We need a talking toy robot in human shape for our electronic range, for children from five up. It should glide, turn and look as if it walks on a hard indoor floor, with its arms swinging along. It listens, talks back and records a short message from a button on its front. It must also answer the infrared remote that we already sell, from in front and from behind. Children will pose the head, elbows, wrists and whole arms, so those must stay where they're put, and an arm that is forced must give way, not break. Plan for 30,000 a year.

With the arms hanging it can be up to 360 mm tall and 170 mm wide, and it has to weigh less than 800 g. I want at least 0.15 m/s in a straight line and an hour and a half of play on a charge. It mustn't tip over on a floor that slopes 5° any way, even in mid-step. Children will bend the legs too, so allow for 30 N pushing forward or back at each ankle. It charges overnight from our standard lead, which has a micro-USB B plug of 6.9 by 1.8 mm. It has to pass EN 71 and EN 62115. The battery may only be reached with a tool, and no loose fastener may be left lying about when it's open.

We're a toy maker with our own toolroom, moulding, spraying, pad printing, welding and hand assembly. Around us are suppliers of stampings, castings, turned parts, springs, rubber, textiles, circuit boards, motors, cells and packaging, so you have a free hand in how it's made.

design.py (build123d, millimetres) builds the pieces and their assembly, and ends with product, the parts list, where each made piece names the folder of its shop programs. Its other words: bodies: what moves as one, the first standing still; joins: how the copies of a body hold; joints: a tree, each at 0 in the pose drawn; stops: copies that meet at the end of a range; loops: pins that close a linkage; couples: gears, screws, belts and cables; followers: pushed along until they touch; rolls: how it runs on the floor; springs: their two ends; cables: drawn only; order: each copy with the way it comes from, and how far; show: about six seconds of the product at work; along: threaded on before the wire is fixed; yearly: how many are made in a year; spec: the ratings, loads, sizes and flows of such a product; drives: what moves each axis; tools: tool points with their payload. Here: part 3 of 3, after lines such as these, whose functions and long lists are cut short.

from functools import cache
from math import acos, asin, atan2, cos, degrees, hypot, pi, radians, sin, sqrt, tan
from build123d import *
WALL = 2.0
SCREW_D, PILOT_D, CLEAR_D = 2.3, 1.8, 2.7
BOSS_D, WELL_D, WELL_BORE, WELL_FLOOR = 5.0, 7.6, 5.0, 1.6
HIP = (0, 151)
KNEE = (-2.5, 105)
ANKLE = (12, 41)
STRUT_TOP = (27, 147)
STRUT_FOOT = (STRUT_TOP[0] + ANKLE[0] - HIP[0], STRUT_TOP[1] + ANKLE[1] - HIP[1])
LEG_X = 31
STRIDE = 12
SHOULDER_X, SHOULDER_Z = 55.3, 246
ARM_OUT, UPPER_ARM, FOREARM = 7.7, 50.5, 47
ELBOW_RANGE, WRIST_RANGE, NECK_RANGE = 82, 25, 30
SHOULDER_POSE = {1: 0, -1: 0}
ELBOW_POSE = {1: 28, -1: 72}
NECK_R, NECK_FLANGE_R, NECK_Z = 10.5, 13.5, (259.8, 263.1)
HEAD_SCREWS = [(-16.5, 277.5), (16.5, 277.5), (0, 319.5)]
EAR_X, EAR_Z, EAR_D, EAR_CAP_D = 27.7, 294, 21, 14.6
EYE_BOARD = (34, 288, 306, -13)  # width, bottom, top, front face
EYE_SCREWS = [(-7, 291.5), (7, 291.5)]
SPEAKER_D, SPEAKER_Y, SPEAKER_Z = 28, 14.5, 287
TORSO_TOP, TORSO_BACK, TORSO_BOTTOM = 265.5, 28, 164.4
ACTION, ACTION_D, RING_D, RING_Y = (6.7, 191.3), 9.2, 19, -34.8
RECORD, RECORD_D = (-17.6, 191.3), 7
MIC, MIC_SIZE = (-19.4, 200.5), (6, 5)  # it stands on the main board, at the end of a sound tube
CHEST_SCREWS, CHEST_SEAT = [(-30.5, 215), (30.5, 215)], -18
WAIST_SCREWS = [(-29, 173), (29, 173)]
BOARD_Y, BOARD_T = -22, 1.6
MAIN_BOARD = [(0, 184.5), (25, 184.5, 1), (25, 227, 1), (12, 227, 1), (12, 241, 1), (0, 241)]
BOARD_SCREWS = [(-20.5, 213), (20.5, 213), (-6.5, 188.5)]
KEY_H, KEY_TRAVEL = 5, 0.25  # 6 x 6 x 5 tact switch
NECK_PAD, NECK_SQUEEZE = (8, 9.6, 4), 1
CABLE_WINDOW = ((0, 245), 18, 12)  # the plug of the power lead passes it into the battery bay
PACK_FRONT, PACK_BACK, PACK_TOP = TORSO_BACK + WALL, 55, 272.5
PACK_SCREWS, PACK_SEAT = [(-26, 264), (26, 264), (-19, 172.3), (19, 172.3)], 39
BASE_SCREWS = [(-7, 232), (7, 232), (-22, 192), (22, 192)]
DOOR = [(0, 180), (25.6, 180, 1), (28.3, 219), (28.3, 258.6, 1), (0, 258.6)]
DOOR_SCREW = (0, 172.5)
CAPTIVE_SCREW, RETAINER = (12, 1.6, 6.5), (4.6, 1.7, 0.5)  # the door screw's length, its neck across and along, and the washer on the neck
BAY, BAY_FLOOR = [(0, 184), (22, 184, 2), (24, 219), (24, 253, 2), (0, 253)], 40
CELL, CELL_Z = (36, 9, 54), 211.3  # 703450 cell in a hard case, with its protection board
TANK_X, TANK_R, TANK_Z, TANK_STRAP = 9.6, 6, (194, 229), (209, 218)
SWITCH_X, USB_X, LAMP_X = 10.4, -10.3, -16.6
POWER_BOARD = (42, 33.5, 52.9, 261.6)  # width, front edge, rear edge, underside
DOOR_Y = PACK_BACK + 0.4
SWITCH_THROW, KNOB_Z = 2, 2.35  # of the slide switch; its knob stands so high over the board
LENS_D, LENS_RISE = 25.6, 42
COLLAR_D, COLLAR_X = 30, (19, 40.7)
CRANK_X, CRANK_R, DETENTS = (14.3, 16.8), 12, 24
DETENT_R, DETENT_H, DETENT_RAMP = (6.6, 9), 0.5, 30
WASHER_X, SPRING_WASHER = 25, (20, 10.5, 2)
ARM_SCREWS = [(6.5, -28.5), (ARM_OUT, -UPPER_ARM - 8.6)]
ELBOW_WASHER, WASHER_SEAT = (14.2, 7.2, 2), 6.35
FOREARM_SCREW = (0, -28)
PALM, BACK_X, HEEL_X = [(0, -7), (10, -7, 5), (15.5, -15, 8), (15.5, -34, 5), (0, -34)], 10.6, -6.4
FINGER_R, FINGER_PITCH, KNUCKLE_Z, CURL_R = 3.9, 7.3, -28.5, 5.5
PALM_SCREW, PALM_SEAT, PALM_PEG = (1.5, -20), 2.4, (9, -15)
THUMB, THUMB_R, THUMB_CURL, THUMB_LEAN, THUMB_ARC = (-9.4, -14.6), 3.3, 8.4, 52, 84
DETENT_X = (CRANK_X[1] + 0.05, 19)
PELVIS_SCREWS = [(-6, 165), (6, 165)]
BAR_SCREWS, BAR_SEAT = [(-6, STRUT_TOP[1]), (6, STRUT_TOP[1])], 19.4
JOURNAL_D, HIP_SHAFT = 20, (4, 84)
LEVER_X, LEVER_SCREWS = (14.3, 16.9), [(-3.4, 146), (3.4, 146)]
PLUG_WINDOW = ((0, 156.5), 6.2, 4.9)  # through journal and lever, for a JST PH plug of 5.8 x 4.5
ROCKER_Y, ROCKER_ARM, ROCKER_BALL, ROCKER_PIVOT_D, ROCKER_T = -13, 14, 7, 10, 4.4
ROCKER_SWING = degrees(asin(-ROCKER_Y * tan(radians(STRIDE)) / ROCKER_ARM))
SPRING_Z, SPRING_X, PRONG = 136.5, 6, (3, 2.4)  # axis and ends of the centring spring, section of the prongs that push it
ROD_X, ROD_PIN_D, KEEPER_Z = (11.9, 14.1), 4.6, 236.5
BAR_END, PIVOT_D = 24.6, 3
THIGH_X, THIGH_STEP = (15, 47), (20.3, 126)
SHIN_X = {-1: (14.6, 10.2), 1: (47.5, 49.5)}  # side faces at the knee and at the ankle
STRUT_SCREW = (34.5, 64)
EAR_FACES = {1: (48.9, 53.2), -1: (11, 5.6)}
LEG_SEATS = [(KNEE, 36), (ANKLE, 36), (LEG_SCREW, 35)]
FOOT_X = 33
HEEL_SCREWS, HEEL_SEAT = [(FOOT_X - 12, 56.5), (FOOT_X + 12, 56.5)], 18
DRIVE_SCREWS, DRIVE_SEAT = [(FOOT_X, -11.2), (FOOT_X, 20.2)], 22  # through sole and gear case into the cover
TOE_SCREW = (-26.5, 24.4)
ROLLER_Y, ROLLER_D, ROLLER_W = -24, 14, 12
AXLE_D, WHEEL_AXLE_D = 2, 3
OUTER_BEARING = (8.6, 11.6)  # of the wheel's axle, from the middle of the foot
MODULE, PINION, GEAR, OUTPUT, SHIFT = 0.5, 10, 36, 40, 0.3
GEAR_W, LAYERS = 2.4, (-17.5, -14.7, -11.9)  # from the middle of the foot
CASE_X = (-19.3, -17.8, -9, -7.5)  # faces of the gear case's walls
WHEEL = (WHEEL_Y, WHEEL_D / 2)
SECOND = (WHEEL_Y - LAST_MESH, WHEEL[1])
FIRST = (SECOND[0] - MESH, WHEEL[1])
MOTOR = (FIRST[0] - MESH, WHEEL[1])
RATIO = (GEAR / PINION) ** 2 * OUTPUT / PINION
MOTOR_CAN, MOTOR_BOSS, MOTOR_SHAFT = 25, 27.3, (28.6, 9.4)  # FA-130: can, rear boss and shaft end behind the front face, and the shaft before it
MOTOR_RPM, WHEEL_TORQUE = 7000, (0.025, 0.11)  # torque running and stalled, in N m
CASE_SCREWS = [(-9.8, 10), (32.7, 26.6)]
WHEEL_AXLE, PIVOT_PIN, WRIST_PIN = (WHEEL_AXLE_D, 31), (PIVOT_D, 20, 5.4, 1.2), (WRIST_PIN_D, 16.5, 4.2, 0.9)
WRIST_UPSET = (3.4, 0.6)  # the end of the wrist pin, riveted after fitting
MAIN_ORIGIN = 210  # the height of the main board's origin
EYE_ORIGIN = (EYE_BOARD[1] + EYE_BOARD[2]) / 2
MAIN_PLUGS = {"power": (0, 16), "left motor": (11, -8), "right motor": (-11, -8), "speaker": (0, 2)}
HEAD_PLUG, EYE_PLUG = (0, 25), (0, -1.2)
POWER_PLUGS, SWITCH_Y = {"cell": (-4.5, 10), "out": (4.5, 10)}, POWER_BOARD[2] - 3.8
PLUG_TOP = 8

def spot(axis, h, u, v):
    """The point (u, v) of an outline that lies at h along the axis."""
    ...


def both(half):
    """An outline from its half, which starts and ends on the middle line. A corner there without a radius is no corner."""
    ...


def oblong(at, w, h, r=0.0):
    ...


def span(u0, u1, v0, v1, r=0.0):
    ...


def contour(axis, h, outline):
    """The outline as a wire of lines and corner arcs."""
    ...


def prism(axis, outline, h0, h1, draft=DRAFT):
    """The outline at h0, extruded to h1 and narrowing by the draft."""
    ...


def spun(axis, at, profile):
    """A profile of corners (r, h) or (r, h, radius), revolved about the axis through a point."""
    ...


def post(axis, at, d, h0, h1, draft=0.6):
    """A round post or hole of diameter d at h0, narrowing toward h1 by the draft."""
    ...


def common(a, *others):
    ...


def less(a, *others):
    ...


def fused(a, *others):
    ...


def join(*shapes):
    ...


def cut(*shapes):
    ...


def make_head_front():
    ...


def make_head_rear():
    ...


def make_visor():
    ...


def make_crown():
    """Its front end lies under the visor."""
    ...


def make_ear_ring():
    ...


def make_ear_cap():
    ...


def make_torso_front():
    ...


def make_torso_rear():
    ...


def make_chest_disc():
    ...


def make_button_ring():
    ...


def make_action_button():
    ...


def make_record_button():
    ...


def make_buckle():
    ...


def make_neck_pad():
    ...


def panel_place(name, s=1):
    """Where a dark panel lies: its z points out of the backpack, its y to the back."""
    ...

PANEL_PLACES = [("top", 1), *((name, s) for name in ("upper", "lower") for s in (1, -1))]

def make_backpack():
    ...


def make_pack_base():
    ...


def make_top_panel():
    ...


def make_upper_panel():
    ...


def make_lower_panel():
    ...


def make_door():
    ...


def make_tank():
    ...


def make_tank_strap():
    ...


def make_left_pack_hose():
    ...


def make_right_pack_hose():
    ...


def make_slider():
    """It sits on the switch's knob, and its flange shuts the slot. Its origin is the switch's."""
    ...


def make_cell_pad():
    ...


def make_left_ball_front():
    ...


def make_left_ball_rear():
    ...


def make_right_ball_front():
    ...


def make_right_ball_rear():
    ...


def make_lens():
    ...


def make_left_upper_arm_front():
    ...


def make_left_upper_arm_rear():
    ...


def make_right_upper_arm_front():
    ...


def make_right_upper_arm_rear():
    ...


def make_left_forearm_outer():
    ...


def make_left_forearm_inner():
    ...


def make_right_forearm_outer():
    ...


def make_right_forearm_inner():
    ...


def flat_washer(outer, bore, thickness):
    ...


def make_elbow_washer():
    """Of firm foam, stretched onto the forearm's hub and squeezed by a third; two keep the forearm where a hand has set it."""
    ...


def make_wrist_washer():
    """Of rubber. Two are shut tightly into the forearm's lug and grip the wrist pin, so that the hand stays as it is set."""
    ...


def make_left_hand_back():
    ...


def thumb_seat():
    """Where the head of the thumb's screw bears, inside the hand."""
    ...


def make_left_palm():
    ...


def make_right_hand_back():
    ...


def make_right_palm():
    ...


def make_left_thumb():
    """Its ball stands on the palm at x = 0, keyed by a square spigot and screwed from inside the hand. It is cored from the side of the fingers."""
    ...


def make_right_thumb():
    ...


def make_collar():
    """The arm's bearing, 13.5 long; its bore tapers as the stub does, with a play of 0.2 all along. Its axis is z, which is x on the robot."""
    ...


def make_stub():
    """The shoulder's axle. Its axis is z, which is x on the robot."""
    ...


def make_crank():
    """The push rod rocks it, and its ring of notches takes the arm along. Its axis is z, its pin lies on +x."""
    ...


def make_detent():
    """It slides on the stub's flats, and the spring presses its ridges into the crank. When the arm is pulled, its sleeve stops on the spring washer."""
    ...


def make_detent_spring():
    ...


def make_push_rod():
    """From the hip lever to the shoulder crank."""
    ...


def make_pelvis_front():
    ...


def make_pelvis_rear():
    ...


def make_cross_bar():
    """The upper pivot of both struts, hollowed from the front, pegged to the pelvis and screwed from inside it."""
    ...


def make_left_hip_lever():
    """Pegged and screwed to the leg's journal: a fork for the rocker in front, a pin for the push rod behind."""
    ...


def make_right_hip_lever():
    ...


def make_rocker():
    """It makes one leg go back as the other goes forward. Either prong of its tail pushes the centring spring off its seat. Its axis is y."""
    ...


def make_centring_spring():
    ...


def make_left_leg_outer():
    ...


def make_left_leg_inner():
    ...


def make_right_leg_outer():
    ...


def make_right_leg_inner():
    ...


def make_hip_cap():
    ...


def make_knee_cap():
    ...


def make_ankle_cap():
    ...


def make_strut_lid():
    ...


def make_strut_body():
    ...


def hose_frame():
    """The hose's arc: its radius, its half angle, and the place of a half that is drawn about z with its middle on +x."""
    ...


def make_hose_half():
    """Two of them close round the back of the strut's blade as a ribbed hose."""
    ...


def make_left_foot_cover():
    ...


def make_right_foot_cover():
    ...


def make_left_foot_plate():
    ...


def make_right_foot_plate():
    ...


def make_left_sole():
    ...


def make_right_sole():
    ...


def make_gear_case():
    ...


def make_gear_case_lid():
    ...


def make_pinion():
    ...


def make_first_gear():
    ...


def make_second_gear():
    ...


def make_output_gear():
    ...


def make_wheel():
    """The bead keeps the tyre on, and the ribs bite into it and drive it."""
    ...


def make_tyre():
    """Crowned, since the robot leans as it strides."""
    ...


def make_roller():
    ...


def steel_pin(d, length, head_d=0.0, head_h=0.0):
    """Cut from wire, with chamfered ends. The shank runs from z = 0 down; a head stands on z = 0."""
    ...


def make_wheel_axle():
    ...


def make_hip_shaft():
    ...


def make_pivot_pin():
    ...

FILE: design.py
def make_wrist_pin():
    """A rivet: its end is upset over the hand's front ear."""
    (d, grip, *head), (across, high) = WRIST_PIN, WRIST_UPSET
    with BuildPart() as pin:
        join(steel_pin(d, grip + 0.4, *head), spun("z", (0, 0), [(0, -grip), (across / 2, -grip), (across / 2, -grip - high, 0.4), (0, -grip - high)]))
    return pin.part


# ================================================================ boards
MAIN_OUTLINE = [(p[0], p[1] - MAIN_ORIGIN, *p[2:]) for p in both(MAIN_BOARD)]
MAIN_HOLES = [(x, z - MAIN_ORIGIN) for x, z in BOARD_SCREWS]
EYE_OUTLINE = oblong((0, 0), EYE_BOARD[0], EYE_BOARD[2] - EYE_BOARD[1], 2)
EYE_HOLES = [(x, z - EYE_ORIGIN) for x, z in EYE_SCREWS]
POWER_OUTLINE = span(-POWER_BOARD[0] / 2, POWER_BOARD[0] / 2, 0, POWER_BOARD[2] - POWER_BOARD[1], 1)


def bare_board(outline, holes, d=CLEAR_D):
    with BuildPart() as board:
        with BuildSketch():
            add(Face(contour("z", 0, outline)))
            for hole in holes:
                with Locations(hole):
                    Circle(d / 2, mode=Mode.SUBTRACT)
        extrude(amount=BOARD_T)
    return board.part


def make_main_board():
    return bare_board(MAIN_OUTLINE, MAIN_HOLES)


def make_eye_board():
    return bare_board(EYE_OUTLINE, EYE_HOLES)


def make_switch_board():
    return bare_board(POWER_OUTLINE, [(SWITCH_X + s * 4.1, SWITCH_Y - POWER_BOARD[1]) for s in (1, -1)], 1.5)  # for the legs of the switch


# ================================================================ bought parts
def tapping_screw(length, washer=0.0, neck=()):
    """Pan head with a cross recess. On a pivot the head has a wide flange; a captive screw has a neck, given across and along."""
    r = SCREW_D / 2
    head = [(washer / 2, 0), (washer / 2, 0.6), (2.2, 0.6)] if washer else [(2.2, 0)]
    shank = [(r, -neck[1]), (neck[0] / 2, -neck[1]), (neck[0] / 2, 0)] if neck else [(r, 0)]
    with BuildPart() as screw:
        join(spun("z", (0, 0), [(0, -length), (0.25, -length), (r, (0.8 if neck else 1.84) - length), *shank, *head, (2.2, 1.1), (1.45, 1.9), (0, 1.9)]))
        cut(prism("z", span(-1.1, 1.1, -0.25, 0.25), 0.9, 2, 0), prism("z", span(-0.25, 0.25, -1.1, 1.1), 0.9, 2, 0))
    return screw.part


def dowel(d, length):
    return spun("z", (0, 0), [(0, 0), (0.4 * d, 0), (d / 2, d / 10), (d / 2, length - d / 10), (0.4 * d, length), (0, length)])


def block(w, d, z0, z1, at=(0, 0)):
    return prism("z", oblong(at, w, d), z0, z1, 0)


def make_motor():
    """130 size: the shaft leaves the front face, z = 0."""
    with BuildPart() as can:
        join(common(post("z", (0, 0), 20, -MOTOR_CAN, 0, 0), block(30, 15, -MOTOR_CAN, 0)), post("z", (0, 0), 6, 0, 1.6, 0), post("z", (0, 0), 10, -MOTOR_BOSS, -MOTOR_CAN, 0))
        join(*(block(2, 0.4, -24, -21, (x, 0)).moved(Pos(0, 7.6, 0)) for x in (-4, 4)))
        cut(post("z", (0, 0), AXLE_D + 0.06, -MOTOR_BOSS - 1, 2, 0))
    return can.part


def make_motor_shaft():
    return post("z", (0, 0), AXLE_D, -MOTOR_SHAFT[0], MOTOR_SHAFT[1], 0)


def make_speaker():
    """It sounds toward +z from its rim at z = 0."""
    r = SPEAKER_D / 2
    return spun("z", (0, 0), [(0, -5), (6.5, -5), (6.5, -3), (r - 2, -1.8), (r, -1.8), (r, 0), (r - 1.5, 0), (5, -1.2), (0, -0.6)])

def make_key_switch():
    """6 x 6 tact switch."""
    return less(block(6, 6, 0, 3.5), post("z", (0, 0), 3.6, 2 - KEY_TRAVEL, 4, 0), post("z", (0, 0), 4.4, 2 - KEY_TRAVEL, 2.5, 0))


def make_key_plunger():
    return fused(post("z", (0, 0), 3.5, 2, KEY_H, 0), post("z", (0, 0), 4.3, 2, 2.5, 0))


def make_slide_switch():
    """OS102011MA1Q; its knob stands out toward +y."""
    return less(block(8.6, 4.4, 0, 2 * KNOB_Z), block(4 + SWITCH_THROW, 2.1, 0.8, 3.9, (0, 0.4)), block(2.1 + SWITCH_THROW, 3, 1.3, 3.4, (0, 2)))


def make_switch_knob():
    return fused(block(4, 2, 0.85, 3.85, (0, 0.4)), block(2, 5.2, KNOB_Z - 1, KNOB_Z + 1, (0, 3.6)))


def make_usb_socket():
    """Micro-USB B, for a plug of 6.9 x 1.8; its mouth is at y = 0 and opens toward +y."""
    shell = prism("y", oblong((0, 1.3), 7.5, 2.6, 0.7), -5.2, 0, 0)
    return less(shell, less(prism("y", oblong((0, 1.3), 6.9, 1.85, 0.5), -3.6, 1, 0), prism("y", oblong((0, 1.6), 5, 0.6), -4, -0.8, 0)))


def header(ways):
    """JST PH socket; the slot in its wall keys the plug."""
    w = 2 * ways + 1.9
    return less(block(w, 4.5, 0, 6), block(w - 1, 3.5, 1.5, 7), block(1.2, 2, 1.5, 7, (0, 2)))


def plug(ways):
    w = 2 * ways + 1.9
    return fused(block(w - 1, 3.54, 1.5, 6), block(w - 0.1, 4.5, 6, PLUG_TOP), block(1.1, 1, 2, 6, (0, 1.7)))


# ================================================================ where things stand
SIDES = (1, -1)
SIDE_NAME = {1: "left", -1: "right"}


def facing(axis, h, at, way=1, x_dir=None):
    """A place whose z points along the axis."""
    return Plane(spot(axis, h, *at), x_dir=x_dir or ((0, 1, 0) if axis == "x" else (1, 0, 0)), z_dir=spot(axis, way, 0, 0)).location


def shoulder_at(s):
    return Pos(s * SHOULDER_X, 0, SHOULDER_Z) * Rot(-SHOULDER_POSE[s], 0, 0)


def elbow_at(s):
    return shoulder_at(s) * Pos(s * ARM_OUT, 0, -UPPER_ARM) * Rot(-ELBOW_POSE[s], 0, 0)


def wrist_at(s):
    return elbow_at(s) * Pos(0, 0, -FOREARM)


def crank_at(s, x=0.0):
    return facing("x", s * x, (0, SHOULDER_Z), s, (0, -1, 0))


def stub_at(s, x=0.0):
    return crank_at(s, x) * Rot(0, 0, -s * SHOULDER_POSE[s])


def foot_at(s):
    return Pos(s * FOOT_X, 0, 0)


def phase(turn, teeth, centre, other_teeth, other_centre):
    """How far the other gear is turned to mesh with this one."""
    line = degrees(atan2(other_centre[1] - centre[1], other_centre[0] - centre[0]))
    return line + 180 - (180 - (line - turn) * teeth) / other_teeth


SECOND_TURN = phase(0, OUTPUT, WHEEL, PINION, SECOND)
FIRST_TURN = phase(SECOND_TURN, GEAR, SECOND, PINION, FIRST)
PINION_TURN = phase(FIRST_TURN, GEAR, FIRST, PINION, MOTOR)
MAIN_AT = facing("y", BOARD_Y + BOARD_T, (0, MAIN_ORIGIN), -1)
EYE_AT = facing("y", EYE_BOARD[3] + BOARD_T, (0, EYE_ORIGIN), -1)
POWER_AT = Pos(0, POWER_BOARD[1], POWER_BOARD[3])
SWITCH_AT = Pos(SWITCH_X, SWITCH_Y, POWER_BOARD[3] + BOARD_T)
PLUGS_2 = {name: MAIN_AT * Pos(*at) * Rot(0, 180, 0) for name, at in MAIN_PLUGS.items()}
PLUGS_2 |= {name: POWER_AT * Pos(*at) * Rot(0, 180, 0) for name, at in POWER_PLUGS.items()}
PLUGS_4 = {"head": MAIN_AT * Pos(*HEAD_PLUG) * Rot(0, 180, 0), "eyes": EYE_AT * Pos(*EYE_PLUG) * Rot(0, 180, 0)}


def hose_places(s):
    _, half, middle = hose_frame()
    radius = hose_frame()[0]
    start = Pos(-radius, 0, 0) * Rot(0, 0, -half) * Pos(radius, 0, 0)
    return [Pos(s * LEG_X, 0, 0) * middle * Rot(turn, 0, 0) * start for turn in (0, 180)]


# Screws by kind, then by what they close. Each goes at least two diameters into its boss.
SCREWS = {"Screw": {}, "Long screw": {}, "Washer screw": {}}
SCREWS["Screw"] |= {
    "head": [facing("y", WELL_FLOOR, p) for p in HEAD_SCREWS],
    "eye board": [facing("y", EYE_BOARD[3] + BOARD_T, p) for p in EYE_SCREWS],
    "chest": [facing("y", CHEST_SEAT + WELL_FLOOR, p) for p in CHEST_SCREWS],
    "main board": [facing("y", BOARD_Y + BOARD_T, p) for p in BOARD_SCREWS],
    "pack base": [facing("y", PACK_FRONT, p) for p in BASE_SCREWS],
    "backpack": [facing("y", PACK_SEAT + WELL_FLOOR, p) for p in PACK_SCREWS],
    "pelvis": [facing("y", -6 + WELL_FLOOR, p) for p in PELVIS_SCREWS],
    "cross bar": [facing("y", BAR_SEAT, p, -1) for p in BAR_SCREWS],
}
SCREWS["Long screw"]["waist"] = [facing("y", 1.8 + WELL_FLOOR, p) for p in WAIST_SCREWS]
for s in SIDES:
    name = SIDE_NAME[s]
    SCREWS["Screw"] |= {
        f"{name} ball": [shoulder_at(s) * facing("y", 2.9 + WELL_FLOOR, (0, 0))],
        f"{name} upper arm": [shoulder_at(s) * facing("y", WELL_FLOOR, (s * x, z)) for x, z in ARM_SCREWS],
        f"{name} forearm": [elbow_at(s) * facing("x", s * (2.5 - WELL_FLOOR), p, -s) for p in ((0, 0), FOREARM_SCREW)],
        f"{name} hand": [wrist_at(s) * facing("x", s * (PALM_SEAT - WELL_FLOOR), PALM_SCREW, -s)],
        f"{name} thumb": [wrist_at(s) * facing("x", s * thumb_seat(), THUMB, s)],
        f"{name} leg": [facing("x", s * (seat - WELL_FLOOR), p, -s) for p, seat in LEG_SEATS],
        f"{name} lever": [facing("x", s * (LEVER_X[1] + WELL_FLOOR), p, s) for p in LEVER_SCREWS],
        f"{name} strut": [facing("x", s * LEG_X + WELL_FLOOR, STRUT_SCREW)],
        f"{name} foot plate": [facing("x", s * (15.3 - WELL_FLOOR), TOE_SCREW, -s)],
        f"{name} sole": [facing("z", HEEL_SEAT - WELL_FLOOR, (s * x, y), -1) for x, y in HEEL_SCREWS],
        f"{name} gear case": [foot_at(s) * facing("x", CASE_X[3], p) for p in CASE_SCREWS],
    }
    SCREWS["Long screw"][f"{name} drive"] = [facing("z", DRIVE_SEAT - WALL - WELL_FLOOR, (s * x, y), -1) for x, y in DRIVE_SCREWS]
    SCREWS["Washer screw"][f"{name} stub"] = [facing("x", s * 11.3, (0, SHOULDER_Z), -s)]


def screw_places(kind):
    return [place for places in SCREWS[kind].values() for place in places]


def screws(*jobs):
    """The names of the screws that close these things."""
    return [f"{kind}-{k + 1}" for kind, groups in SCREWS.items() for k, job in enumerate(job for job, places in groups.items() for _ in places) if job in jobs]


def copies(part, places):
    return [place * part for place in places]


if __name__ == "__main__":
    keys = [facing("y", BOARD_Y, p, -1) for p in (ACTION, RECORD)]
    assembly = Compound(children=[
        make_torso_front(),  # Torso front-1
        make_torso_rear(),  # Torso rear-1
        make_chest_disc(),  # Chest disc-1
        facing("y", RING_Y, ACTION, -1) * make_button_ring(),  # Button ring-1
        keys[0] * Pos(0, 0, KEY_H) * make_action_button(),  # Action button-1
        keys[1] * Pos(0, 0, KEY_H) * make_record_button(),  # Record button-1
        make_buckle(),  # Buckle-1
        Pos(0, NECK_FLANGE_R - NECK_SQUEEZE + NECK_PAD[1] / 2, 259.1) * make_neck_pad(),  # Neck pad-1
        MAIN_AT * make_main_board(),  # Main board-1
        *copies(make_key_switch(), keys),  # Key switch
        *copies(make_key_plunger(), keys),  # Key plunger
        facing("y", BOARD_Y, MIC, -1) * post("z", (0, 0), MIC_SIZE[0], 0, MIC_SIZE[1], 0),  # Microphone-1
        make_head_front(),  # Head front-1
        make_head_rear(),  # Head rear-1
        make_visor(),  # Visor-1
        make_crown(),  # Crown-1
        *copies(make_ear_ring(), [facing("x", s * EAR_X, (0, EAR_Z), s) for s in SIDES]),  # Ear ring
        *copies(make_ear_cap(), [facing("x", s * EAR_X, (0, EAR_Z), s) for s in SIDES]),  # Ear cap
        EYE_AT * make_eye_board(),  # Eye board-1
        facing("y", SPEAKER_Y, (0, SPEAKER_Z)) * make_speaker(),  # Speaker-1
        make_pack_base(),  # Pack base-1
        make_backpack(),  # Backpack-1
        panel_place("top") * make_top_panel(),  # Top panel-1
        *copies(make_upper_panel(), [panel_place("upper", s) for s in SIDES]),  # Upper panel
        *copies(make_lower_panel(), [panel_place("lower", s) for s in SIDES]),  # Lower panel
        make_door(),  # Door-1
        *copies(make_tank(), [Pos(s * TANK_X, DOOR_Y, 0) for s in SIDES]),  # Tank
        Pos(0, DOOR_Y, 0) * make_tank_strap(),  # Tank strap-1
        Pos(0, DOOR_Y, 0) * make_left_pack_hose(),  # Left pack hose-1
        Pos(0, DOOR_Y, 0) * make_right_pack_hose(),  # Right pack hose-1
        facing("y", BAY_FLOOR, (0, CELL_Z)) * block(CELL[0], CELL[2], 0, CELL[1]),  # Cell-1
        facing("y", BAY_FLOOR + CELL[1] - 0.8, (0, CELL_Z)) * make_cell_pad(),  # Cell pad-1
        facing("y", PACK_BACK - 1.4, DOOR_SCREW) * tapping_screw(CAPTIVE_SCREW[0], neck=CAPTIVE_SCREW[1:]),  # Door screw-1
        facing("y", PACK_BACK - 3.65, DOOR_SCREW, -1) * flat_washer(*RETAINER),  # Retaining washer-1
        POWER_AT * make_switch_board(),  # Switch board-1
        SWITCH_AT * make_slide_switch(),  # Slide switch-1
        SWITCH_AT * Pos(SWITCH_THROW / 2, 0, 0) * make_switch_knob(),  # Switch knob-1
        SWITCH_AT * Pos(SWITCH_THROW / 2, 0, 0) * make_slider(),  # Slider-1
        Pos(USB_X, POWER_BOARD[2] + 1.4, POWER_BOARD[3] + BOARD_T) * make_usb_socket(),  # USB socket-1
        *copies(header(2), PLUGS_2.values()),  # Socket
        *copies(plug(2), PLUGS_2.values()),  # Plug
        *copies(header(4), PLUGS_4.values()),  # Wide socket
        *copies(plug(4), PLUGS_4.values()),  # Wide plug
        *copies(make_collar(), [crank_at(s) for s in SIDES]),  # Collar
        *copies(make_stub(), [stub_at(s) for s in SIDES]),  # Stub
        *copies(flat_washer(*SPRING_WASHER), [stub_at(s, WASHER_X) for s in SIDES]),  # Spring washer
        *copies(make_detent_spring(), [stub_at(s, DETENT_X[1]) for s in SIDES]),  # Detent spring
        *copies(make_detent(), [stub_at(s) for s in SIDES]),  # Detent
        *copies(make_crank(), [crank_at(s) for s in SIDES]),  # Crank
        *copies(make_push_rod(), [facing("x", s * ROD_X[0], (CRANK_R, HIP[1]), s, (0, -2 * CRANK_R, SHOULDER_Z - HIP[1])) for s in SIDES]),  # Push rod
        *copies(make_lens(), [shoulder_at(s) * Rot(0, s * (90 - LENS_RISE), 0) for s in SIDES]),  # Lens
        shoulder_at(1) * make_left_ball_front(),  # Left ball front-1
        shoulder_at(1) * make_left_ball_rear(),  # Left ball rear-1
        shoulder_at(-1) * make_right_ball_front(),  # Right ball front-1
        shoulder_at(-1) * make_right_ball_rear(),  # Right ball rear-1
        shoulder_at(1) * make_left_upper_arm_front(),  # Left upper arm front-1
        shoulder_at(1) * make_left_upper_arm_rear(),  # Left upper arm rear-1
        shoulder_at(-1) * make_right_upper_arm_front(),  # Right upper arm front-1
        shoulder_at(-1) * make_right_upper_arm_rear(),  # Right upper arm rear-1
        *copies(make_elbow_washer(), [elbow_at(s) * facing("x", way * WASHER_SEAT, (0, 0), -way) for s in SIDES for way in SIDES]),  # Elbow washer
        elbow_at(1) * make_left_forearm_outer(),  # Left forearm outer-1
        elbow_at(1) * make_left_forearm_inner(),  # Left forearm inner-1
        elbow_at(-1) * make_right_forearm_outer(),  # Right forearm outer-1
        elbow_at(-1) * make_right_forearm_inner(),  # Right forearm inner-1
        *copies(make_wrist_washer(), [wrist_at(s) * facing("y", way * 0.05, (0, 0), way) for s in SIDES for way in SIDES]),  # Wrist washer
        *copies(make_wrist_pin(), [wrist_at(s) * facing("y", WRIST_PIN[1] / 2, (0, 0)) for s in SIDES]),  # Wrist pin
        wrist_at(1) * make_left_hand_back(),  # Left hand back-1
        wrist_at(1) * make_left_palm(),  # Left palm-1
        wrist_at(-1) * make_right_hand_back(),  # Right hand back-1
        wrist_at(-1) * make_right_palm(),  # Right palm-1
        wrist_at(1) * Pos(HEEL_X, *THUMB) * make_left_thumb(),  # Left thumb-1
        wrist_at(-1) * Pos(-HEEL_X, *THUMB) * make_right_thumb(),  # Right thumb-1
        make_pelvis_front(),  # Pelvis front-1
        make_pelvis_rear(),  # Pelvis rear-1
        make_cross_bar(),  # Cross bar-1
        facing("x", HIP_SHAFT[1] / 2, HIP) * make_hip_shaft(),  # Hip shaft-1
        make_left_hip_lever(),  # Left hip lever-1
        make_right_hip_lever(),  # Right hip lever-1
        Pos(0, ROCKER_Y, HIP[1]) * make_rocker(),  # Rocker-1
        facing("x", -SPRING_X, (ROCKER_Y, SPRING_Z)) * make_centring_spring(),  # Centring spring-1
        make_left_leg_outer(),  # Left leg outer-1
        make_left_leg_inner(),  # Left leg inner-1
        make_right_leg_outer(),  # Right leg outer-1
        make_right_leg_inner(),  # Right leg inner-1
        *copies(make_hip_cap(), [facing("x", s * THIGH_X[1], HIP, s) for s in SIDES]),  # Hip cap
        *copies(make_knee_cap(), [facing("x", s * (SHIN_X[1][0] + 0.6), KNEE, s) for s in SIDES]),  # Knee cap
        *copies(make_ankle_cap(), [facing("x", s * EAR_FACES[1][1], ANKLE, s) for s in SIDES]),  # Ankle cap
        *copies(make_strut_body(), [Pos(s * LEG_X, 0, 0) for s in SIDES]),  # Strut body
        *copies(make_strut_lid(), [Pos(s * LEG_X, 0, 0) for s in SIDES]),  # Strut lid
        *copies(make_hose_half(), [place for s in SIDES for place in hose_places(s)]),  # Hose half
        *copies(make_pivot_pin(), [facing("x", s * (LEG_X + 4.5), STRUT_TOP, s) for s in SIDES]),  # Pivot pin
        *copies(dowel(PIVOT_D, 26), [facing("x", s * 14.2, STRUT_FOOT, s) for s in SIDES]),  # Heel pin
        make_left_foot_cover(),  # Left foot cover-1
        make_right_foot_cover(),  # Right foot cover-1
        make_left_foot_plate(),  # Left foot plate-1
        make_right_foot_plate(),  # Right foot plate-1
        make_left_sole(),  # Left sole-1
        make_right_sole(),  # Right sole-1
        *copies(make_gear_case(), map(foot_at, SIDES)),  # Gear case
        *copies(make_gear_case_lid(), map(foot_at, SIDES)),  # Gear case lid
        *copies(make_motor(), [foot_at(s) * facing("x", CASE_X[3], MOTOR, -1, (0, -1, 0)) for s in SIDES]),  # Motor
        *copies(make_motor_shaft(), [foot_at(s) * facing("x", CASE_X[3], MOTOR, -1) for s in SIDES]),  # Motor shaft
        *copies(make_pinion(), [foot_at(s) * facing("x", LAYERS[2] - 0.3, MOTOR) * Rot(0, 0, PINION_TURN) for s in SIDES]),  # Pinion
        *copies(make_first_gear(), [foot_at(s) * facing("x", LAYERS[2], FIRST) * Rot(0, 0, FIRST_TURN) for s in SIDES]),  # First gear
        *copies(make_second_gear(), [foot_at(s) * facing("x", LAYERS[1], SECOND) * Rot(0, 0, SECOND_TURN) for s in SIDES]),  # Second gear
        *copies(make_output_gear(), [foot_at(s) * facing("x", LAYERS[0], WHEEL) for s in SIDES]),  # Output gear
        *copies(dowel(AXLE_D, 12), [foot_at(s) * facing("x", CASE_X[0] - 0.1, p) for s in SIDES for p in (FIRST, SECOND)]),  # Gear axle
        *copies(make_wheel_axle(), [foot_at(s) * facing("x", OUTER_BEARING[1], WHEEL) for s in SIDES]),  # Wheel axle
        *copies(make_wheel(), [foot_at(s) * facing("x", 0, WHEEL) for s in SIDES]),  # Wheel
        *copies(make_tyre(), [foot_at(s) * facing("x", 0, WHEEL) for s in SIDES]),  # Tyre
        *copies(dowel(AXLE_D, 24), [foot_at(s) * facing("x", -12, (ROLLER_Y, ROLLER_D / 2)) for s in SIDES]),  # Roller axle
        *copies(make_roller(), [foot_at(s) * facing("x", 0, (ROLLER_Y, ROLLER_D / 2)) for s in SIDES]),  # Roller
        *copies(tapping_screw(8), screw_places("Screw")),  # Screw
        *copies(tapping_screw(12), screw_places("Long screw")),  # Long screw
        *copies(tapping_screw(5, 7), screw_places("Washer screw")),  # Washer screw
    ])


# ================================================================ the product
WHITE, BLACK, SILVER, GREEN = "#f1f0ec plastic", "#121214 plastic", "#b8bbc2 paint", "#8fd12a plastic"
NATURAL = "#ece8dc plastic"


def handed(*names):
    return [f"{side} {name}" for name in names for side in ("Left", "Right")]


MADE = [
    ("ABS", WHITE, ["Torso front", "Torso rear", "Action button", "Record button", "Head front", "Head rear", "Ear cap", "Pack base", "Backpack", "Door", "Tank strap"]),
    ("ABS", WHITE, handed("ball front", "ball rear", "forearm outer", "forearm inner", "leg outer", "leg inner", "foot cover", "foot plate")),
    ("ABS", BLACK, ["Buckle", "Slider", "Ear ring", "Top panel", "Upper panel", "Lower panel", "Tank", "Pelvis front", "Pelvis rear", "Cross bar", "Knee cap", "Ankle cap", "Strut body", "Strut lid"]),
    ("ABS", BLACK, handed("pack hose", "hand back", "palm", "thumb", "sole")),
    ("ABS", SILVER, ["Collar", "Hip cap", *handed("upper arm front", "upper arm rear")]),
    ("ABS", "#c3c6cc plastic", ["Hose half"]),
    ("ABS", GREEN, ["Button ring"]),
    ("PC", "#0e0e12 plastic", ["Visor", "Crown"]),  # smoked; it passes infrared
    ("PC", "#1483d6 plastic", ["Chest disc"]),  # translucent
    ("PC", GREEN, ["Lens"]),
    ("acetal (POM)", NATURAL, ["Stub", "Crank", "Push rod", "Pinion", "Second gear", "Wheel", "Roller", "Gear case", "Gear case lid", *handed("hip lever")]),
    ("PA6", NATURAL, ["Detent", "Rocker", "First gear", "Output gear"]),
    ("TPE", "black rubber", ["Tyre"]),
    ("rubber NBR", "black rubber", ["Wrist washer", "Neck pad"]),
    ("foam", "dark grey foam", ["Elbow washer", "Cell pad"]),
    ("spring steel", "spring steel", ["Detent spring", "Centring spring"]),
    ("cold-heading steel C10C", "nickel", ["Wheel axle", "Hip shaft", "Pivot pin", "Wrist pin"]),
    ("FR4", "green", ["Main board", "Eye board", "Switch board"]),
]
MOTOR_NAME = "130 DC motor 3 to 4.5 V 1.5 W, knurled shaft, 100 nF across its tags"
SWITCH_NAME = "angled slide switch OS102011MA1Q, 0.1 A 12 V"
BOUGHT = {
    "Screw": {"bought": "TAPPING 2.3x8"},
    "Long screw": {"bought": "TAPPING 2.3x12"},
    "Washer screw": {"bought": "washer-head tapping screw 2.3 x 5", "finish": "zinc steel", "material": "steel", "grams": 0.4, "threads": [{"male": True, "d": SCREW_D, "pitch": -1, "from": [0, 0, 0], "to": [0, 0, -5]}]},
    "Door screw": {"bought": "captive tapping screw 2.3 x 12, necked", "finish": "zinc steel", "material": "steel", "grams": 0.4,
                   "threads": [{"male": True, "d": SCREW_D, "pitch": -1, "from": [0, 0, -CAPTIVE_SCREW[2]], "to": [0, 0, -CAPTIVE_SCREW[0]]}]},
    "Retaining washer": {"bought": "nylon screw retaining washer 1.7 x 4.6 x 0.5", "finish": NATURAL, "material": "PA6", "grams": 0.01, "flexible": True},
    "Spring washer": {"bought": "ISO7089 M10"},
    "Heel pin": {"bought": "ISO2338 3x26"},
    "Gear axle": {"bought": "ISO2338 2x12"},
    "Roller axle": {"bought": "ISO2338 2x24"},
    "Motor": {"bought": MOTOR_NAME, "finish": "zinc steel", "material": "steel", "grams": 16},
    "Motor shaft": {"bought": MOTOR_NAME, "finish": "steel", "material": "steel", "grams": 0.8},
    "Cell": {"bought": "lithium polymer battery 703450 in a hard case, 3.7 V 1300 mAh 3 A, with protection circuit and PTC thermistor", "finish": "blue plastic", "material": "ABS", "grams": 30},
    "Speaker": {"bought": "speaker 28 mm 8 ohm 0.5 W", "finish": "black plastic", "material": "steel", "grams": 6},
    "Microphone": {"bought": "electret microphone 6 x 5 with pins", "finish": "black felt", "material": "aluminium", "grams": 0.3},
    "Key switch": {"bought": "tact switch 6 x 6 x 5", "finish": "black plastic", "material": "PA6", "grams": 0.2},
    "Key plunger": {"bought": "tact switch 6 x 6 x 5", "finish": "black plastic", "material": "PA6", "grams": 0.05},
    "Slide switch": {"bought": SWITCH_NAME, "finish": "black plastic", "material": "steel", "grams": 0.7},
    "Switch knob": {"bought": SWITCH_NAME, "finish": "black plastic", "material": "PA6", "grams": 0.1},
    "USB socket": {"bought": "micro-USB B socket", "finish": "nickel", "material": "steel", "grams": 0.3},
    "Socket": {"bought": "JST PH header, 2 ways, 2 A", "finish": NATURAL, "material": "PA6", "grams": 0.15},
    "Plug": {"bought": "JST PH plug, 2 ways, 2 A", "finish": NATURAL, "material": "PA6", "grams": 0.15},
    "Wide socket": {"bought": "JST PH header, 4 ways, 2 A", "finish": NATURAL, "material": "PA6", "grams": 0.25},
    "Wide plug": {"bought": "JST PH plug, 4 ways, 2 A", "finish": NATURAL, "material": "PA6", "grams": 0.25},
}
PIECES = {name: {"folder": name.lower().replace(" ", "_"), "material": material, "finish": finish} for material, finish, names in MADE for name in names} | BOUGHT
PIECES["Wrist pin"]["set"] = True
RIGHT, LEFT, FRONT, BACK, DOWN, UP = [-1, 0, 0], [1, 0, 0], [0, -1, 0], [0, 1, 0], [0, 0, -1], [0, 0, 1]


def xyz(v):
    return [round(c, 3) for c in Vector(v)]


def turned(place, v):
    """A direction of a placed piece."""
    return xyz((place * Pos(v)).position - place.position)


def own(s, *names):
    """The copies of one side. A name that starts in lower case is a handed piece."""
    return [f"{name}-{1 if s > 0 else 2}" if name[0].isupper() else f"{SIDE_NAME[s].title()} {name}-1" for name in names]


def two(s, name):
    """The copies of a piece that each side has twice."""
    return [f"{name}-{k}" for k in ((1, 2) if s > 0 else (3, 4))]


def hinge(name, on, moves, at, axis=LEFT, **more):
    return {"name": name, "type": "hinge", "on": on, "moves": moves, "at": xyz(at), "axis": axis, **more}


def slide(name, on, at, axis, travel, **more):
    return {"name": name, "type": "slide", "on": on, "moves": name, "at": xyz(at), "axis": axis, "range": [0, travel], **more}


def stop(joint, at, *between):
    return {"joint": joint, "at": at, "between": list(between)}


def put(names, way=None, travel=40, **more):
    return {"put": [names] if isinstance(names, str) else names, **({"from": way, "travel": travel} if way else {}), **more}


def group(name, *steps):
    return {"group": name, "steps": list(steps)}


def wires(d, colours, *way):
    """Wires side by side, with their colours from pin 1 on. Each point of their way is a body, a place, a direction and the step from one wire toward pin 1."""
    middle = (len(colours) - 1) / 2
    return [{"d": d, "finish": f"{colour} plastic", "through": [[body, xyz(Vector(at) + Vector(step) * (middle - k)), list(along)] for body, at, along, step in way]} for k, colour in enumerate(colours)]


BODIES = {
    "torso": [],
    "head": ["Head front-1", "Head rear-1", "Visor-1", "Crown-1", "Ear ring-1", "Ear ring-2", "Ear cap-1", "Ear cap-2", "Eye board-1", "Wide socket-2", "Wide plug-2", "Speaker-1", *screws("head", "eye board")],
    "rocker": ["Rocker-1"],
    # A button only lies against its plunger, with 0.4 of lost motion, and the switch's own spring returns both
    "action button": ["Action button-1", "Key plunger-1"],
    "record button": ["Record button-1", "Key plunger-2"],
    "power switch": ["Switch knob-1", "Slider-1"],
}
JOINS = [
    *([a, b, "glue"] for a, b in [
        ("Visor-1", "Head front-1"), ("Crown-1", "Head front-1"), ("Speaker-1", "Head rear-1"),
        *((name, f"Ear cap-{k}") for k in (1, 2) for name in (f"Ear ring-{k}", "Head front-1")),
        *((name, "Torso front-1") for name in ("Chest disc-1", "Button ring-1", "Buckle-1", "Collar-1", "Collar-2")),
        *((name, "Backpack-1") for name in ("Top panel-1", "Upper panel-1", "Upper panel-2", "Lower panel-1", "Lower panel-2")),
        *((name, "Door-1") for name in ("Tank-1", "Tank-2", "Tank strap-1", "Left pack hose-1", "Right pack hose-1", "Cell pad-1")),
    ]),
    *([name, "Main board-1", "solder"] for name in ("Key switch-1", "Key switch-2", "Microphone-1", "Socket-1", "Socket-2", "Socket-3", "Socket-4", "Wide socket-1")),
    *([name, "Switch board-1", "solder"] for name in ("Slide switch-1", "USB socket-1", "Socket-5", "Socket-6")),
    ["Wide socket-2", "Eye board-1", "solder"],
    # Plugs hold by their contacts and by nubs that aren't drawn, and pull out by hand
    *([f"Plug-{k}", f"Socket-{k}", "press"] for k in range(1, 7)),
    *([f"Wide plug-{k}", f"Wide socket-{k}", "press"] for k in (1, 2)),
]
JOINTS = [
    hinge("neck", "torso", "head", (0, 0, TORSO_TOP), UP, range=[-NECK_RANGE, NECK_RANGE], holds_by=["Neck pad-1", "Head rear-1"]),
    hinge("rocker", "torso", "rocker", (0, ROCKER_Y, HIP[1]), BACK),
    slide("action button", "torso", spot("y", BOARD_Y - KEY_H, *ACTION), BACK, KEY_TRAVEL),
    slide("record button", "torso", spot("y", BOARD_Y - KEY_H, *RECORD), BACK, KEY_TRAVEL),
    slide("power switch", "torso", (SWITCH_AT * Pos(0, 0, KNOB_Z)).position, RIGHT, SWITCH_THROW, holds_by=["Switch knob-1", "Slide switch-1"]),
]
STOPS = [
    *(stop("neck", s * NECK_RANGE, "Head front-1", "Torso front-1") for s in SIDES),
    *(stop(name, at, f"Key plunger-{k}", f"Key switch-{k}") for k, name in ((1, "action button"), (2, "record button")) for at in (0, KEY_TRAVEL)),
    *(stop("power switch", at, "Switch knob-1", "Slide switch-1") for at in (0, SWITCH_THROW)),
]
SPRINGS = [{"copy": "Centring spring-1", "from": ["torso", [-SPRING_X, ROCKER_Y, SPRING_Z]], "to": ["rocker", [SPRING_X, ROCKER_Y, SPRING_Z]], "window": True}]
LOOPS, COUPLES, FOLLOWERS, DRIVES, SIDE_STEPS = [], [], [], [], []
BALL_SLIP = (ROCKER_ARM * (1 - cos(radians(ROCKER_SWING))), ROCKER_Y * (1 - 1 / cos(radians(STRIDE))))  # how a rocker's ball creeps in its fork

for s in SIDES:
    side, out, inward = SIDE_NAME[s], [s, 0, 0], [-s, 0, 0]
    leg_, foot_, strut_, rod_, crank_, arm_, detent_, forearm_, hand_, wheel_, roller_, second_, first_, rotor_ = (
        f"{side} {name}" for name in ("leg", "foot", "strut", "rod", "crank", "arm", "detent", "forearm", "hand", "wheel", "roller", "second gear", "first gear", "rotor"))
    fix = lambda *jobs: screws(*(f"{side} {job}" for job in jobs))
    at_foot = lambda p: spot("x", s * FOOT_X, *p)
    BODIES |= {
        leg_: own(s, "leg outer", "leg inner", "hip lever", "Hip cap", "Knee cap", "Ankle cap") + fix("leg", "lever"),
        foot_: own(s, "foot cover", "foot plate", "sole", "Heel pin", "Gear case", "Gear case lid", "Motor", "Roller axle") + two(s, "Gear axle") + fix("foot plate", "sole", "gear case", "drive"),
        strut_: own(s, "Strut body", "Strut lid") + two(s, "Hose half") + fix("strut"),
        wheel_: own(s, "Wheel axle", "Wheel", "Tyre", "Output gear"),
        second_: own(s, "Second gear"),
        first_: own(s, "First gear"),
        rotor_: own(s, "Motor shaft", "Pinion"),
        roller_: own(s, "Roller"),
        rod_: own(s, "Push rod"),
        crank_: own(s, "Crank"),
        arm_: own(s, "Stub", "Spring washer", "ball front", "ball rear", "Lens", "upper arm front", "upper arm rear") + fix("stub", "ball", "upper arm"),
        detent_: own(s, "Detent"),
        forearm_: own(s, "forearm outer", "forearm inner") + two(s, "Elbow washer") + two(s, "Wrist washer") + fix("forearm"),
        hand_: own(s, "hand back", "palm", "thumb", "Wrist pin") + fix("hand", "thumb"),
    }
    # The tyre is stretched over the rim's bead and ribs; all other press fits sit on knurls, which are drawn smooth
    JOINS += [[*own(s, *pair), "press"] for pair in (("Pinion", "Motor shaft"), ("Output gear", "Wheel axle"), ("Wheel", "Wheel axle"), ("Tyre", "Wheel"), ("Wrist pin", "hand back"))]
    JOINS += [[*own(s, "Wrist pin", "hand back"), "stake"], [*own(s, "Pivot pin"), "Cross bar-1", "press"], *([half, inside, "glue"] for half, inside in zip(two(s, "Hose half"), own(s, "Strut lid", "Strut body")))]
    JOINS += [[*own(s, *pair), "glue"] for pair in (("Hip cap", "leg outer"), ("Knee cap", "leg outer"), ("Ankle cap", "leg outer"))]
    elbow_range, wrist_range = [-ELBOW_POSE[s], ELBOW_RANGE - ELBOW_POSE[s]], [-WRIST_RANGE, WRIST_RANGE]
    JOINTS += [
        hinge(f"{side} hip", "torso", leg_, spot("x", s * LEG_X, *HIP), RIGHT, range=[-STRIDE, STRIDE], holds_by="load"),  # the driven foot swings it, and the centring spring brings it back
        hinge(f"{side} ankle", leg_, foot_, spot("x", s * LEG_X, *ANKLE)),
        hinge(strut_, "torso", strut_, spot("x", s * LEG_X, *STRUT_TOP)),
        hinge(wheel_, foot_, wheel_, at_foot(WHEEL)),
        hinge(second_, foot_, second_, at_foot(SECOND)),
        hinge(first_, foot_, first_, at_foot(FIRST)),
        hinge(rotor_, foot_, rotor_, at_foot(MOTOR)),
        hinge(roller_, foot_, roller_, at_foot((ROLLER_Y, ROLLER_D / 2))),
        hinge(rod_, leg_, rod_, (s * ROD_X[0], CRANK_R, HIP[1])),
        hinge(crank_, "torso", crank_, (s * CRANK_X[0], 0, SHOULDER_Z)),
        hinge(f"{side} shoulder", crank_, arm_, (s * COLLAR_X[1], 0, SHOULDER_Z), RIGHT, holds_by=own(s, "Detent", "Crank")),
        slide(detent_, arm_, (s * DETENT_X[1], 0, SHOULDER_Z), out, DETENT_H + 0.1),
        hinge(f"{side} elbow", arm_, forearm_, elbow_at(s).position, RIGHT, range=elbow_range, holds_by=[two(s, "Elbow washer")[0], *own(s, "upper arm front")]),
        hinge(f"{side} wrist", forearm_, hand_, wrist_at(s).position, turned(elbow_at(s), (0, s, 0)), range=wrist_range, holds_by=[two(s, "Wrist washer")[0], *own(s, "Wrist pin")]),
    ]
    STOPS += [stop(f"{side} hip", at, *own(s, "leg inner"), half) for at, half in ((STRIDE, "Pelvis front-1"), (-STRIDE, "Pelvis rear-1"))]
    STOPS += [stop(f"{side} elbow", at, *own(s, "forearm outer", half)) for at, half in zip(elbow_range, ("upper arm front", "upper arm rear"))]
    STOPS += [stop(f"{side} wrist", at, *own(s, *pair)) for at, pair in zip(wrist_range, (("forearm inner", "palm"), ("forearm outer", "hand back")))]
    LOOPS += [
        {"between": [strut_, foot_], "at": xyz(spot("x", s * LEG_X, *STRUT_FOOT)), "axis": LEFT},
        {"between": [rod_, crank_], "at": [s * ROD_X[0], -CRANK_R, SHOULDER_Z], "axis": LEFT},
        {"between": [leg_, "rocker"], "type": "slot", "at": [s * ROCKER_ARM, ROCKER_Y, HIP[1]], "axis": LEFT, "along": [s * BALL_SLIP[0], BALL_SLIP[1], 0]},  # a ball between the flat jaws of a fork
    ]
    COUPLES += [
        {"follows": second_, "drive": wheel_, "ratio": -OUTPUT / PINION, "between": own(s, "Second gear", "Output gear")},
        {"follows": first_, "drive": second_, "ratio": -GEAR / PINION, "between": own(s, "First gear", "Second gear")},
        {"follows": rotor_, "drive": first_, "ratio": -GEAR / PINION, "between": own(s, "Pinion", "First gear")},
    ]
    FOLLOWERS.append({"joint": detent_, "between": own(s, "Detent", "Crank"), "toward": -1})
    SPRINGS.append({"copy": own(s, "Detent spring")[0], "from": [arm_, [s * WASHER_X, 0, SHOULDER_Z]], "to": [detent_, [s * DETENT_X[1], 0, SHOULDER_Z]]})
    DRIVES.append({"joint": wheel_, "by": own(s, "Motor", "Motor shaft"), "rated": WHEEL_TORQUE[0], "peak": WHEEL_TORQUE[1], "speed": round(MOTOR_RPM * 6 / RATIO), "brake": False})
    outer_washer, inner_washer = two(s, "Elbow washer")[::s]
    SIDE_STEPS += [
        group(f"{side} motor", put(own(s, "Gear case lid")), put(own(s, "Motor", "Motor shaft"), LEFT), put(own(s, "Pinion"), RIGHT, 10)),
        group(f"{side} axle", put(own(s, "Wheel axle")), put(own(s, "Output gear"), RIGHT, 15)),
        group(f"{side} tyred wheel", put(own(s, "Wheel")), put(own(s, "Tyre"), LEFT, 15)),
        group(f"{side} drive", put(own(s, "Gear case")), put(two(s, "Gear axle"), LEFT, 15), put(f"@{side} axle", LEFT, 15), put(own(s, "Second gear"), LEFT, 30),
              put(own(s, "First gear"), LEFT, 30), put(f"@{side} motor", LEFT, 25), put(fix("gear case"), LEFT, 45), put(f"@{side} tyred wheel", LEFT)),
        group(f"{side} toe roller", put(own(s, "Roller axle")), put(own(s, "Roller"), LEFT, 25)),
        group(f"{side} calf", put(own(s, "Strut body")), put(own(s, "Strut lid"), LEFT, 20), put(fix("strut"), LEFT, 25), put(two(s, "Hose half")[0], LEFT, 20), put(two(s, "Hose half")[1], RIGHT, 20)),
        group(f"{side} inner leg", put(own(s, "leg inner")), put(own(s, "hip lever"), inward, 20), put(fix("lever"), out)),
        group(f"{side} closed hand", put(own(s, "palm")), put(own(s, "thumb"), inward, 20), put(fix("thumb"), out, 20), put(own(s, "hand back"), out, 20), put(fix("hand"), inward, 30)),
        group(f"{side} outer forearm", put(own(s, "forearm outer")), put(outer_washer, inward, 15), *(put(washer, inward, 15) for washer in two(s, "Wrist washer"))),
        group(f"{side} inner forearm", put(own(s, "forearm inner")), put(inner_washer, out, 15)),
        group(f"{side} clutch", put(own(s, "Stub")), *(put(own(s, name), inward) for name in ("Collar", "Spring washer", "Detent spring", "Detent", "Crank")), put(fix("stub"), inward, 15)),
        group(f"{side} whole arm", put(own(s, "upper arm front")), put(own(s, "upper arm rear"), BACK, 20), put(fix("upper arm"), BACK, 25),
              put(f"@{side} outer forearm", out, 30), put(f"@{side} inner forearm", inward, 35), put(fix("forearm"), inward),
              put(f"@{side} closed hand", turned(wrist_at(s), DOWN), 25), put(own(s, "Wrist pin"), turned(wrist_at(s), BACK), 30), put(own(s, "ball front"), FRONT, 80), put(own(s, "Lens"), BACK)),
        group(f"{side} whole leg", put(own(s, "sole")), put(f"@{side} toe roller", UP), put(f"@{side} drive", UP), put(own(s, "foot cover"), UP), put(fix("sole", "drive"), DOWN),
              put(f"@{side} calf", UP, 20), put(own(s, "Heel pin"), inward), put(own(s, "foot plate"), inward, 20), put(fix("foot plate"), inward, 25),
              put(own(s, "leg outer"), out), put(f"@{side} inner leg", inward), put(fix("leg"), inward, 45), put(own(s, "Hip cap", "Knee cap", "Ankle cap"), out, 20)),
        group(f"{side} ear", put(own(s, "Ear cap")), put(own(s, "Ear ring"), inward, 10)),
    ]

# The breast lies face down, and all that it carries, except the button ring and the buckle, is laid into its seats from behind; the arms go on when the torso is shut.
# Every lead is finished and tested with its plugs on, and is plugged in after its unit is in place.
ORDER = [
    *SIDE_STEPS,
    group("back of the head", put("Head rear-1"), put("Speaker-1", FRONT, 30)),
    group("eyes", put("Eye board-1"), put("Wide socket-2", BACK, 10)),
    group("whole head", put("Head front-1"), put("@eyes", BACK, 25), put(screws("eye board"), BACK, 25), put("Wide plug-2", BACK, 20),
          put("@back of the head", BACK, 25), put(screws("head"), BACK), put("Crown-1", UP, 20), put("Visor-1", FRONT, 25), put("@left ear", LEFT, 15), put("@right ear", RIGHT, 15)),
    group("hips", put("Pelvis front-1"), put("Centring spring-1", BACK, 25), put("Rocker-1", BACK, 30)),
    group("legs", put("@left whole leg"), put("Hip shaft-1", RIGHT, 60), put("@right whole leg", RIGHT, 60)),
    group("seat", put("Pelvis rear-1"), put("Cross bar-1", BACK, 20), put(screws("cross bar"), FRONT, 35)),
    group("controller", put("Main board-1"), *(put([f"Key switch-{k}", f"Key plunger-{k}"], FRONT, 10) for k in (1, 2)), put("Microphone-1", FRONT, 10),
          put(["Socket-1", "Socket-2", "Socket-3", "Socket-4", "Wide socket-1"], BACK, 10)),
    group("back", put("Torso rear-1"), put("Neck pad-1", FRONT, 45)),
    group("charger", put("Switch board-1"), put(["Slide switch-1", "Switch knob-1"], UP, 10), put("USB socket-1", UP, 10), put(["Socket-5", "Socket-6"], DOWN, 10), put("Slider-1", BACK, 10)),
    group("pack", put("Backpack-1"), *(put(f"{name.title()} panel-{1 if s > 0 else 2}", turned(panel_place(name, s), FRONT), 30) for name, s in PANEL_PLACES), put("@charger", FRONT, 35)),
    group("lid", put("Door-1"), put(["Tank-1", "Tank-2", "Left pack hose-1", "Right pack hose-1"], BACK, 15), put("Tank strap-1", BACK, 15), put("Cell pad-1", FRONT, 15)),
    put("Torso front-1"), put("Chest disc-1", BACK, 45), put(["Button ring-1", "Buckle-1"], FRONT, 20), put(["Action button-1", "Record button-1"], BACK, 45),
    put("@controller", BACK), put(screws("main board"), BACK),
    put("@hips", BACK), put("@legs", BACK, 70), put(["Plug-1", "Plug-2", "Plug-3"], BACK, 25), put("@left clutch", BACK), put("@right clutch", BACK),
    *(put(own(s, "Push rod"), path=[[-5 * s, 0, 0], [0, 45, 0]]) for s in SIDES),
    put("@seat", BACK, 60), put(screws("pelvis"), BACK, 45), put("Pivot pin-1", LEFT, 50), put("Pivot pin-2", RIGHT, 50),
    put("@whole head", BACK, 60), put(["Plug-4", "Wide plug-1"], BACK, 25), put("@back", BACK, 90), put(screws("chest", "waist"), BACK, 60),
    put("Pack base-1", BACK), put(screws("pack base"), BACK, 20), put("@pack", BACK), put(screws("backpack"), BACK, 30),
    put("Plug-6", path=[[0, 0, -8], [0, 25, 0]]), put("Cell-1", BACK, 30), put("Plug-5", path=[[0, 0, -8], [0, 25, 0]]), put("Retaining washer-1", BACK, 20),
    put("@lid", turn={"at": [0, PACK_BACK - 1, DOOR[-1][1]], "axis": LEFT, "angle": 20}, path=[[0, 1.4, -4], [0, 30, 0]]),
    put("Door screw-1", BACK, 20),  # its thread passes through the washer, which then keeps it on the door
    *(step for s in SIDES for step in (put(f"@{SIDE_NAME[s]} whole arm", FRONT, 60), put(own(s, "ball rear"), BACK), put(screws(f"{SIDE_NAME[s]} ball"), BACK, 30))),
]

# Rails: USB 5 V 0.5 A feeds the charger (280 mA) on the switch board. The cell gives 3.7 V, 3 A at most, through a MOSFET (4 A) that the slide switch
# turns off to stop everything, and a resettable fuse, to the main board. The toy draws 0.75 A on the move and 2.5 A at most. A regulator makes 3.0 V 250 mA
# for processor and flash. The processor switches the supplies of microphone, thermistor and head: it listens for the remote for an hour, then sleeps on 30 microamperes.
# Left and right motor: an H-bridge of four MOSFETs (4 A) each, which starts it softly; 0.3 A running and 1 A stalled. Each has a resettable fuse of its own,
# which holds 0.35 A and cuts a stalled motor within seconds. Red and black 26 AWG through pelvis, hip journal, leg and ankle.
# It turns at half speed, and ends each move with a short glide, in which the spring draws the feet together. There are no encoders.
# Speaker: PAM8302 amplifier; yellow and blue 30 AWG through the neck. Eye lamps and the two infrared receivers: four 30 AWG wires through the neck.
# Microphone, both buttons, the chest lamp and the thermistor are on the main board.
plug_end = lambda place: (place * Pos(0, 0, PLUG_TOP)).position
PITCH, CLOSE, THIN = (2, 0, 0), (1.2, 0, 0), (0.9, 0, 0)
CELL_END = (-12, BAY_FLOOR + 6.5, CELL_Z + CELL[2] / 2)
CABLES = [
    *wires(1.1, ("red", "black"), ("torso", CELL_END, UP, PITCH), ("torso", (-13, 47, 245), UP, CLOSE), ("torso", (-7, 47, 246), (1, -1, 0), (0.9, 0.9, 0)), ("torso", plug_end(PLUGS_2["cell"]), UP, PITCH)),
    *wires(1.1, ("red", "black"), ("torso", plug_end(PLUGS_2["out"]), DOWN, PITCH), ("torso", (4, 47, 247), DOWN, CLOSE), ("torso", (3, BAY_FLOOR, 244), FRONT, CLOSE), ("torso", (1, TORSO_BACK, CABLE_WINDOW[0][1]), FRONT, CLOSE),
           ("torso", (0, 20, 215), DOWN, CLOSE), ("torso", (0, 8, 218), (0, -1, 1), CLOSE), ("torso", plug_end(PLUGS_2["power"]), FRONT, PITCH)),
    *wires(0.8, ("red", "black", "white", "green"), ("torso", plug_end(PLUGS_4["head"]), BACK, PITCH), ("torso", (0, -3, 246), UP, THIN), ("head", (0, -2, TORSO_TOP), UP, THIN), ("head", (0, 4, 292), UP, THIN),
           ("head", plug_end(PLUGS_4["eyes"]), FRONT, PITCH)),
    *wires(0.8, ("yellow", "blue"), ("torso", plug_end(PLUGS_2["speaker"]), BACK, PITCH), ("torso", (5, 0, 226), UP, THIN), ("torso", (4, 2, 246), UP, THIN), ("head", (0, 2, TORSO_TOP), UP, THIN),
           ("head", (0, 6, 275), (0, 1, 1), PITCH), ("head", (0, SPEAKER_Y - 2.5, SPEAKER_Z - 8.8), BACK, (4, 0, 0))),
]
for s in SIDES:
    leg_, foot_, flat = f"{SIDE_NAME[s]} leg", f"{SIDE_NAME[s]} foot", (0, 1.2, 0)
    tags = (s * FOOT_X + CASE_X[3] + 22.5, MOTOR[0], MOTOR[1] + 7.8)
    CABLES += wires(1.1, ("red", "black"), ("torso", plug_end(PLUGS_2[f"{SIDE_NAME[s]} motor"]), BACK, PITCH), ("torso", (s * 5, -5, 194), DOWN, CLOSE), ("torso", (s, 0, 176), DOWN, flat), ("torso", (s, 1, 162), DOWN, flat),
                    (leg_, spot("x", s * 12, *PLUG_WINDOW[0]), (s, 0, 0), flat), (leg_, spot("x", s * 22, *PLUG_WINDOW[0]), (s, 0, 0), flat), (leg_, (s * 28, -5, 150), DOWN, flat), (leg_, (s * 27, -4.5, 136), DOWN, flat), (leg_, (s * 26, -10, 105), DOWN, flat),
                    (leg_, (s * 24.5, 7, 70), (0, 1, -2), flat), (foot_, (s * 24.5, 19.5, 45), DOWN, flat), (foot_, (s * 24.5, 19.5, 37), DOWN, flat),
                    (foot_, (tags[0] - 6.6, tags[1] + 0.6, 27) if s > 0 else (tags[0] - 3.5, 14, 30), LEFT if s > 0 else (1, -1, -1), (0, 5, 0)), (foot_, tags, DOWN, (0, 8, 0)))

product = {
    "name": "Zigybot",
    "yearly": 30000,
    "pieces": PIECES,
    "bodies": BODIES,
    "joins": JOINS,
    "joints": JOINTS,
    "stops": STOPS,
    "loops": LOOPS,
    "couples": COUPLES,
    "followers": FOLLOWERS,
    "springs": SPRINGS,
    "rolls": {"along": FRONT, "wheels": [[f"{SIDE_NAME[s]} {joint}", *own(s, name)] for s in SIDES for joint, name in (("wheel", "Tyre"), ("roller", "Roller"))]},
    "drives": DRIVES,
    "tools": [{"on": own(s, "palm")[0], "at": xyz((wrist_at(s) * Pos(0, 0, KNUCKLE_Z - CURL_R)).position), "payload_kg": 0} for s in SIDES],  # the hands carry nothing
    "cables": CABLES,
    "order": ORDER,
    "show": [
        {"move": {"power switch": SWITCH_THROW}, "seconds": 0.4},
        {"move": {"action button": KEY_TRAVEL}, "light": True, "seconds": 0.3},
        {"move": {"action button": 0, "roll": 40, "left hip": STRIDE}, "seconds": 0.5},
        {"move": {"roll": 100, "left hip": -STRIDE}, "seconds": 0.8},
        {"move": {"roll": 160, "left hip": STRIDE}, "seconds": 0.8},
        {"move": {"roll": 200, "left hip": 0}, "seconds": 0.5},
        {"move": {"neck": NECK_RANGE, "left shoulder": 90, "right shoulder": 40, "left elbow": 50, "right elbow": -45, "left wrist": 10, "right wrist": -25}, "seconds": 1.2},
        {"move": {"neck": -NECK_RANGE, "left shoulder": 30, "right shoulder": 90, "left elbow": 0, "right elbow": 0, "left wrist": -25, "right wrist": 15}, "seconds": 1},
        {"move": {"roll": 0, "neck": 0, "left shoulder": 0, "right shoulder": 0, "left wrist": 0, "right wrist": 0}, "seconds": 1.2},
    ],
    "spec": {"size": [152, None, 325], "grams": 700, "volts": 3.7, "run_hours": 1.5},
}
